We keep getting asked for a six-way cross in 6 inch vacuum tube. It's for people who build forelines and exhaust manifolds under chip-making tools and need up to six lines to meet in very little room. It's a plain weld fitting with six equal ports, in opposed pairs on three axes, square to each other within 1 degree. The customer's tube is stainless, 152.4 mm outside with a 2.11 mm wall. Most fitters use an orbital weld head that fuses plain square ends without filler, and it needs 60 mm of clear straight tube on our side. Others slip a flange with a 153 mm socket over the end and weld that. Pumps and lines hang from their own supports.

It has to fit in a 340 mm cube and weigh under 5 kg, because one person holds it in line while tacking. Some users send a probe or beam straight through, so I want a 130 mm clear way along all three axes. It sees full vacuum with the atmosphere outside, down to 1e-8 mbar, and gets baked at 150 °C. Helium leak rate should be below 1e-8 mbar l/s. The gases are nitrogen, argon and dry process exhaust. Nothing inside may trap gas or dirt, and you should be able to wipe every inner face through a port. When one fouls, they cut it out, clean it and weld it back in, so allow for doing that twice.

Plan on 200 a year. I'd like the factory cost around 600 dollars each, including any tooling we'd have to pay back in the first year.

## Design

## What the vacuum and the weld head ask for

The customer's tube fixes the ends: 152.4 mm outside and 2.11 mm of wall. The nearest stock wall is 2.1 mm, so the bore is 148.2 mm and the nominal step at the customer's weld is 0.01 mm.

The pressure loads are small:

- Hoop compression in a plain arm: 0.1013 MPa × 152.4 / (2 × 2.1) = 3.7 MPa.
- Thrust on a capped port: 0.1013 MPa × π/4 × 152.4² = 1.85 kN, pushing the arm towards the centre.
- Collapse of a long tube of this size at 150 °C: 2 × 186,000 / 0.91 × (2.1 / 152.4)³ = 1.07 MPa, about ten times the atmosphere.

The wall that matches the tube is therefore strong enough in the arms. The hard places are the centre, where no arm is a closed ring, and the joints, which must be gas-tight without hiding a pocket.

## How six full bores can meet

| Layout | Result at the brief's limits | Verdict |
|---|---|---|
| One through tube with four branches | Four 148.2 mm holes in one plane meet each other and cut the tube in two. Even midway between two neighbouring branches, the opening is 102 mm long. | Not possible as one tube |
| Bored cube with six tube stubs | The cube must be about 154 mm to carry the stubs. That is a 29 kg billet, of which 2.3 kg remains. Six ring seams total 6 × π × 152.4 = 2.87 m. | Too much machining and welding |
| Hollow ball with six stubs | The ports overlap unless the ball's radius exceeds 76.2 / sin 45° = 108 mm. It needs forming tools and the same 2.87 m of ring seam. | Tooling and welding cost |
| One-piece casting | With a 4 mm wall it weighs about 6 kg even with the shortest ends that the weld head allows, and the ends must be thinned to match the tube. Porosity is a leak risk. | Over 5 kg |
| Six tubes mitred together | Twelve seams total about 1.56 m. There is no separate centre body and the bore stays full size. | Chosen |

The cost aim also speaks against forming dies. At 200 a year, every 10,000 dollars of tooling adds 50 dollars to each cross in the first year.

## One arm, used six times

The mitre planes all pass through the centre at 45 degrees to the arm's own axis. Each arm meets four neighbours, so it has four mitres, which leave four points and four valleys. All six arms are identical and need one drawing and one milling program.

The mitre cuts through the whole wall at its true angle. Edges cut square to the tube would touch only along a line in the valleys and leave a notch as deep as the 2.1 mm wall. Flat mitre faces close over the full thickness, so the weld can fuse parent metal and leave no pocket.

## How far the ports stand out

A neighbour's outside wall lies 76.2 mm from the centre. Adding 60 mm for the weld head gives a shortest centre-to-face length of 136.2 mm. The 340 mm cube allows 170 mm.

I choose 152.4 mm, one tube diameter. This leaves 76.2 mm of straight tube, 16.2 mm more than the head needs. If each cut-out and refacing takes 5 mm off an end, two of them leave 66.2 mm. Going out to 170 mm would add about 0.8 kg and take up room under the tool.

From its weld end, an arm is 76.2 mm long to the outside of its valleys and 100 mm to the tips of its points.

## Ends that suit both kinds of fitter

The ends are plain and square, with no bevel. Both edges are broken by 0.2 mm to remove the burr. That leaves a 1.7 mm land for a weld without filler. Nothing stands proud of the tube, so a 153 mm flange socket can pass over it at nominal size.

## Materials and processes

| Piece | Count | Material | Process |
|---|---|---|---|
| Arm | 6 | Stainless steel 304L | Sawn from tube, mitres milled; end faced after welding |
| Seam | 12 | Fused 304L, with filler only where a gap needs it | TIG under argon, dressed flush |

304L welds readily to the customer's stainless tube, and its low carbon protects the metal beside the welds from corrosion. 316L would suit wet halogen exhaust better, but these gases are dry and it costs more.

**Milling.** The thin tube can't be clamped bare. Only 100 N between flat jaws presses a 100 mm length oval by 0.149 × 100 × 75.15³ / (193,000 × 77.2) = 0.4 mm, and the seams need gaps under 0.2 mm. An expanding plug therefore fills the plain part of the bore while the tube lies in V-blocks. Two mitres are open from above; turning the tube 180 degrees presents the other two. This needs only a three-axis mill. The blank carries about 2.5 mm of spare length at the weld end.

**Welding.** Each seam is one full-penetration weld made from the vacuum side, with the torch through a port. A second continuous weld outside could trap gas between the two.

**Facing.** The ends are cut to length on the welded cross, because welding shrinks and tilts the arms. With the spare length on, the cross swings 2 × √(154.9² + 76.2²) = 345 mm, so this needs a large lathe.

**Finishing.** The seams are dressed inside and out, and the cross is polished, passivated and washed.

The shop buys tube in stock lengths and a little filler rod. There are no gaskets, inserts or fasteners.

## Closing the cross in the fixture

1. Stand the bottom arm on its weld end, points up.
2. Slide in the four level arms along their own axes until the mitres close, tacking each as it goes in.
3. Lower the top arm onto the four remaining mitres and tack it.
4. Check the angles, and the tacks at the eight corners where three seams meet.
5. Weld opposite seams in turn to balance the shrinkage, overlapping at the corners.
6. Face the six ends and break their edges.
7. Dress, polish, passivate, wash and leak-test.

## Check against the brief

| Target | Verdict |
|---|---|
| Six equal ports, square within 1 degree | Drawn at 90 degrees; to be tested on welded crosses |
| 340 mm cube | Met: 304.8 mm on every axis |
| Under 5 kg | Met: 4.0 kg (six arms, 504 cm³ × 7.9 g/cm³) |
| Match to 152.4 × 2.11 mm tube | Met at nominal size: 152.4 × 2.1 mm, with a square 1.7 mm land. Not shown at the tube's limits: 0.8 mm on diameter makes a 0.4 mm step, so the limits for our ends must be set from the step that the weld head can fuse |
| 60 mm for the weld head | Met: 76.2 mm at the shortest place |
| 153 mm flange socket | 0.6 mm of clearance on diameter at nominal size. Tube can run 0.8 mm oversize, 0.2 mm too big for the socket, so each batch is to be tested. The tube is therefore ordered to a closer limit, under 153 mm at its widest, which may cost more |
| 130 mm clear way on three axes | Met: 148.2 mm bore, leaving 9.1 mm a side for dressed welds |
| Atmosphere outside at 150 °C | Arms have ample margin. The stress in the creases and the centre's resistance to buckling must be worked out for the whole cross, hot and with its seams at their thinnest, before release, and are then to be tested. If either falls short, the centre needs outside ribs along the seams or a thicker wall |
| 1e-8 mbar, and leaks below 1e-8 mbar l/s | Leaks are to be tested with helium on every cross. The pressure also depends on outgassing, which is to be measured on a baked cross |
| Nitrogen, argon and dry exhaust | Met by 304L; wet halogens are outside its use |
| No traps, and wipeable inside | Wiping is met through the open 148.2 mm bores. The mitres close over the full wall, but freedom from pockets in the welds is to be tested by inspecting the seams from inside |
| Two cut-outs and rewelds | Met at 5 mm an end each time: 66.2 mm left |
| 200 a year, about 600 dollars | Not costed. One common arm, stock tube, a three-axis mill and no forming dies serve it, but tube, milling, welding, facing, finishing and leak-testing must be priced before release, with the plug and the welding fixture shared over 200 crosses |

The main trade-off is 1.56 m of skilled welding in thin tube. The creases carry the highest stress, and they are also where dressing can thin the wall, so the polisher must stop at flush. With no flanges of its own, a fouled cross has to be cut out of the line unless the fitter has added them.

design.py (build123d, millimetres) builds the pieces and their assembly, and ends with product, the parts list, where each made piece names the folder of its shop programs. Its other words: joins: how the copies of a body hold; order: each copy with the way it comes from, and how far; part_of: the larger machine; yearly: how many are made in a year; spec: the ratings, loads, sizes and flows of such a product.

FILE: design.py
"""Six-way tube cross: a butt-weld vacuum fitting of six mitred arms, all alike."""

from build123d import *


TUBE_OD = 152.4  # square butt-weld ends for 6 inch tube, ASTM A269
WALL = 2.1  # the nearest stock to 0.083 inch (2.11)
BORE = TUBE_OD - 2 * WALL
CENTRE_TO_FACE = 152.4
EDGE_BREAK = 0.2  # takes the burr off a weld end, within a tenth of the wall
MITRES = 4  # one for each neighbouring arm
MITRE_ANGLE = 45
VALLEY = 180 / MITRES  # degrees round the tube from a point to the middle of a mitre
MATERIAL = "stainless steel 304L"  # low carbon, for the welds

CENTRE = Vector(0, 0, CENTRE_TO_FACE)
# The way that each port faces, in the order in which the arms go into the welding fixture.
PORTS = [Vector(way) for way in [(0, 0, -1), (1, 0, 0), (0, 1, 0), (-1, 0, 0), (0, -1, 0), (0, 0, 1)]]


def make_arm():
    """A tube that stands on its weld end; its mitre planes meet in the centre of the cross."""
    with BuildPart() as arm:
        with BuildSketch():
            Circle(TUBE_OD / 2)
            Circle(BORE / 2, mode=Mode.SUBTRACT)
        extrude(amount=CENTRE_TO_FACE)
        chamfer(arm.edges().group_by(Axis.Z)[0], EDGE_BREAK)
        # The mitres close over the whole wall, so that no gas is trapped in a seam.
        for side in PolarLocations(0, MITRES, start_angle=VALLEY).locations:
            split(bisect_by=Plane(side * Pos(CENTRE) * Rot(Y=MITRE_ANGLE)), keep=Keep.BOTTOM)
    return arm.part


def weld_end(port):
    """The middle of a port's end face."""
    return CENTRE + port * CENTRE_TO_FACE


if __name__ == "__main__":
    arm = make_arm()
    assembly = Compound(children=[
        *[Location(Plane(weld_end(port), z_dir=-port)) * Rot(Z=VALLEY) * arm for port in PORTS],  # Arm
    ])

ARMS = {f"Arm-{n}": port for n, port in enumerate(PORTS, 1)}
BOTTOM_ARM, *LATER_ARMS = ARMS
SEAMS = [(a, b) for a in ARMS for b in ARMS if a < b and ARMS[a].dot(ARMS[b]) == 0]
PUMP_MOUTH, *LINE_MOUTHS = [weld_end(port) - port * WALL for port in PORTS]

product = {
    "name": "Six-way tube cross, 6 inch butt-weld fitting",
    "yearly": 200,
    "part_of": "vacuum line",
    "pieces": {"Arm": {"folder": "arm", "material": MATERIAL, "finish": "polished stainless steel"}},
    # TIG under argon, from the vacuum side through the whole wall; the dressed seams are drawn as sharp creases
    "joins": [[a, b, "weld"] for a, b in SEAMS],
    # Each arm is only tacked as it goes in; the seams are welded once all six stand in the fixture
    "order": [{"put": [BOTTOM_ARM]}, *({"put": [name], "from": ARMS[name], "travel": TUBE_OD / 2} for name in LATER_ARMS)],
    "spec": {
        "size": [2 * CENTRE_TO_FACE] * 3,
        "grams": 4000,
        "mates": [[name, f"weld end {TUBE_OD}", weld_end(port), port] for name, port in ARMS.items()],
        "vacuum": list(ARMS),
        "wetted": list(ARMS),
        "meets": ["N2", "Ar", "dry process exhaust"],
        "mbar": 1e-8,
        "bar": 1,  # here and in the flows: the atmosphere outside, not a pressure within
        "bake_c": 150,
        "range_c": [-20, 150],
        # The pump is on the bottom port, though any port may take it
        "flows": [{"of": "vacuum", "bar": 1, "in": mouth, "out": PUMP_MOUTH, "bore": BORE} for mouth in LINE_MOUTHS],
    },
}
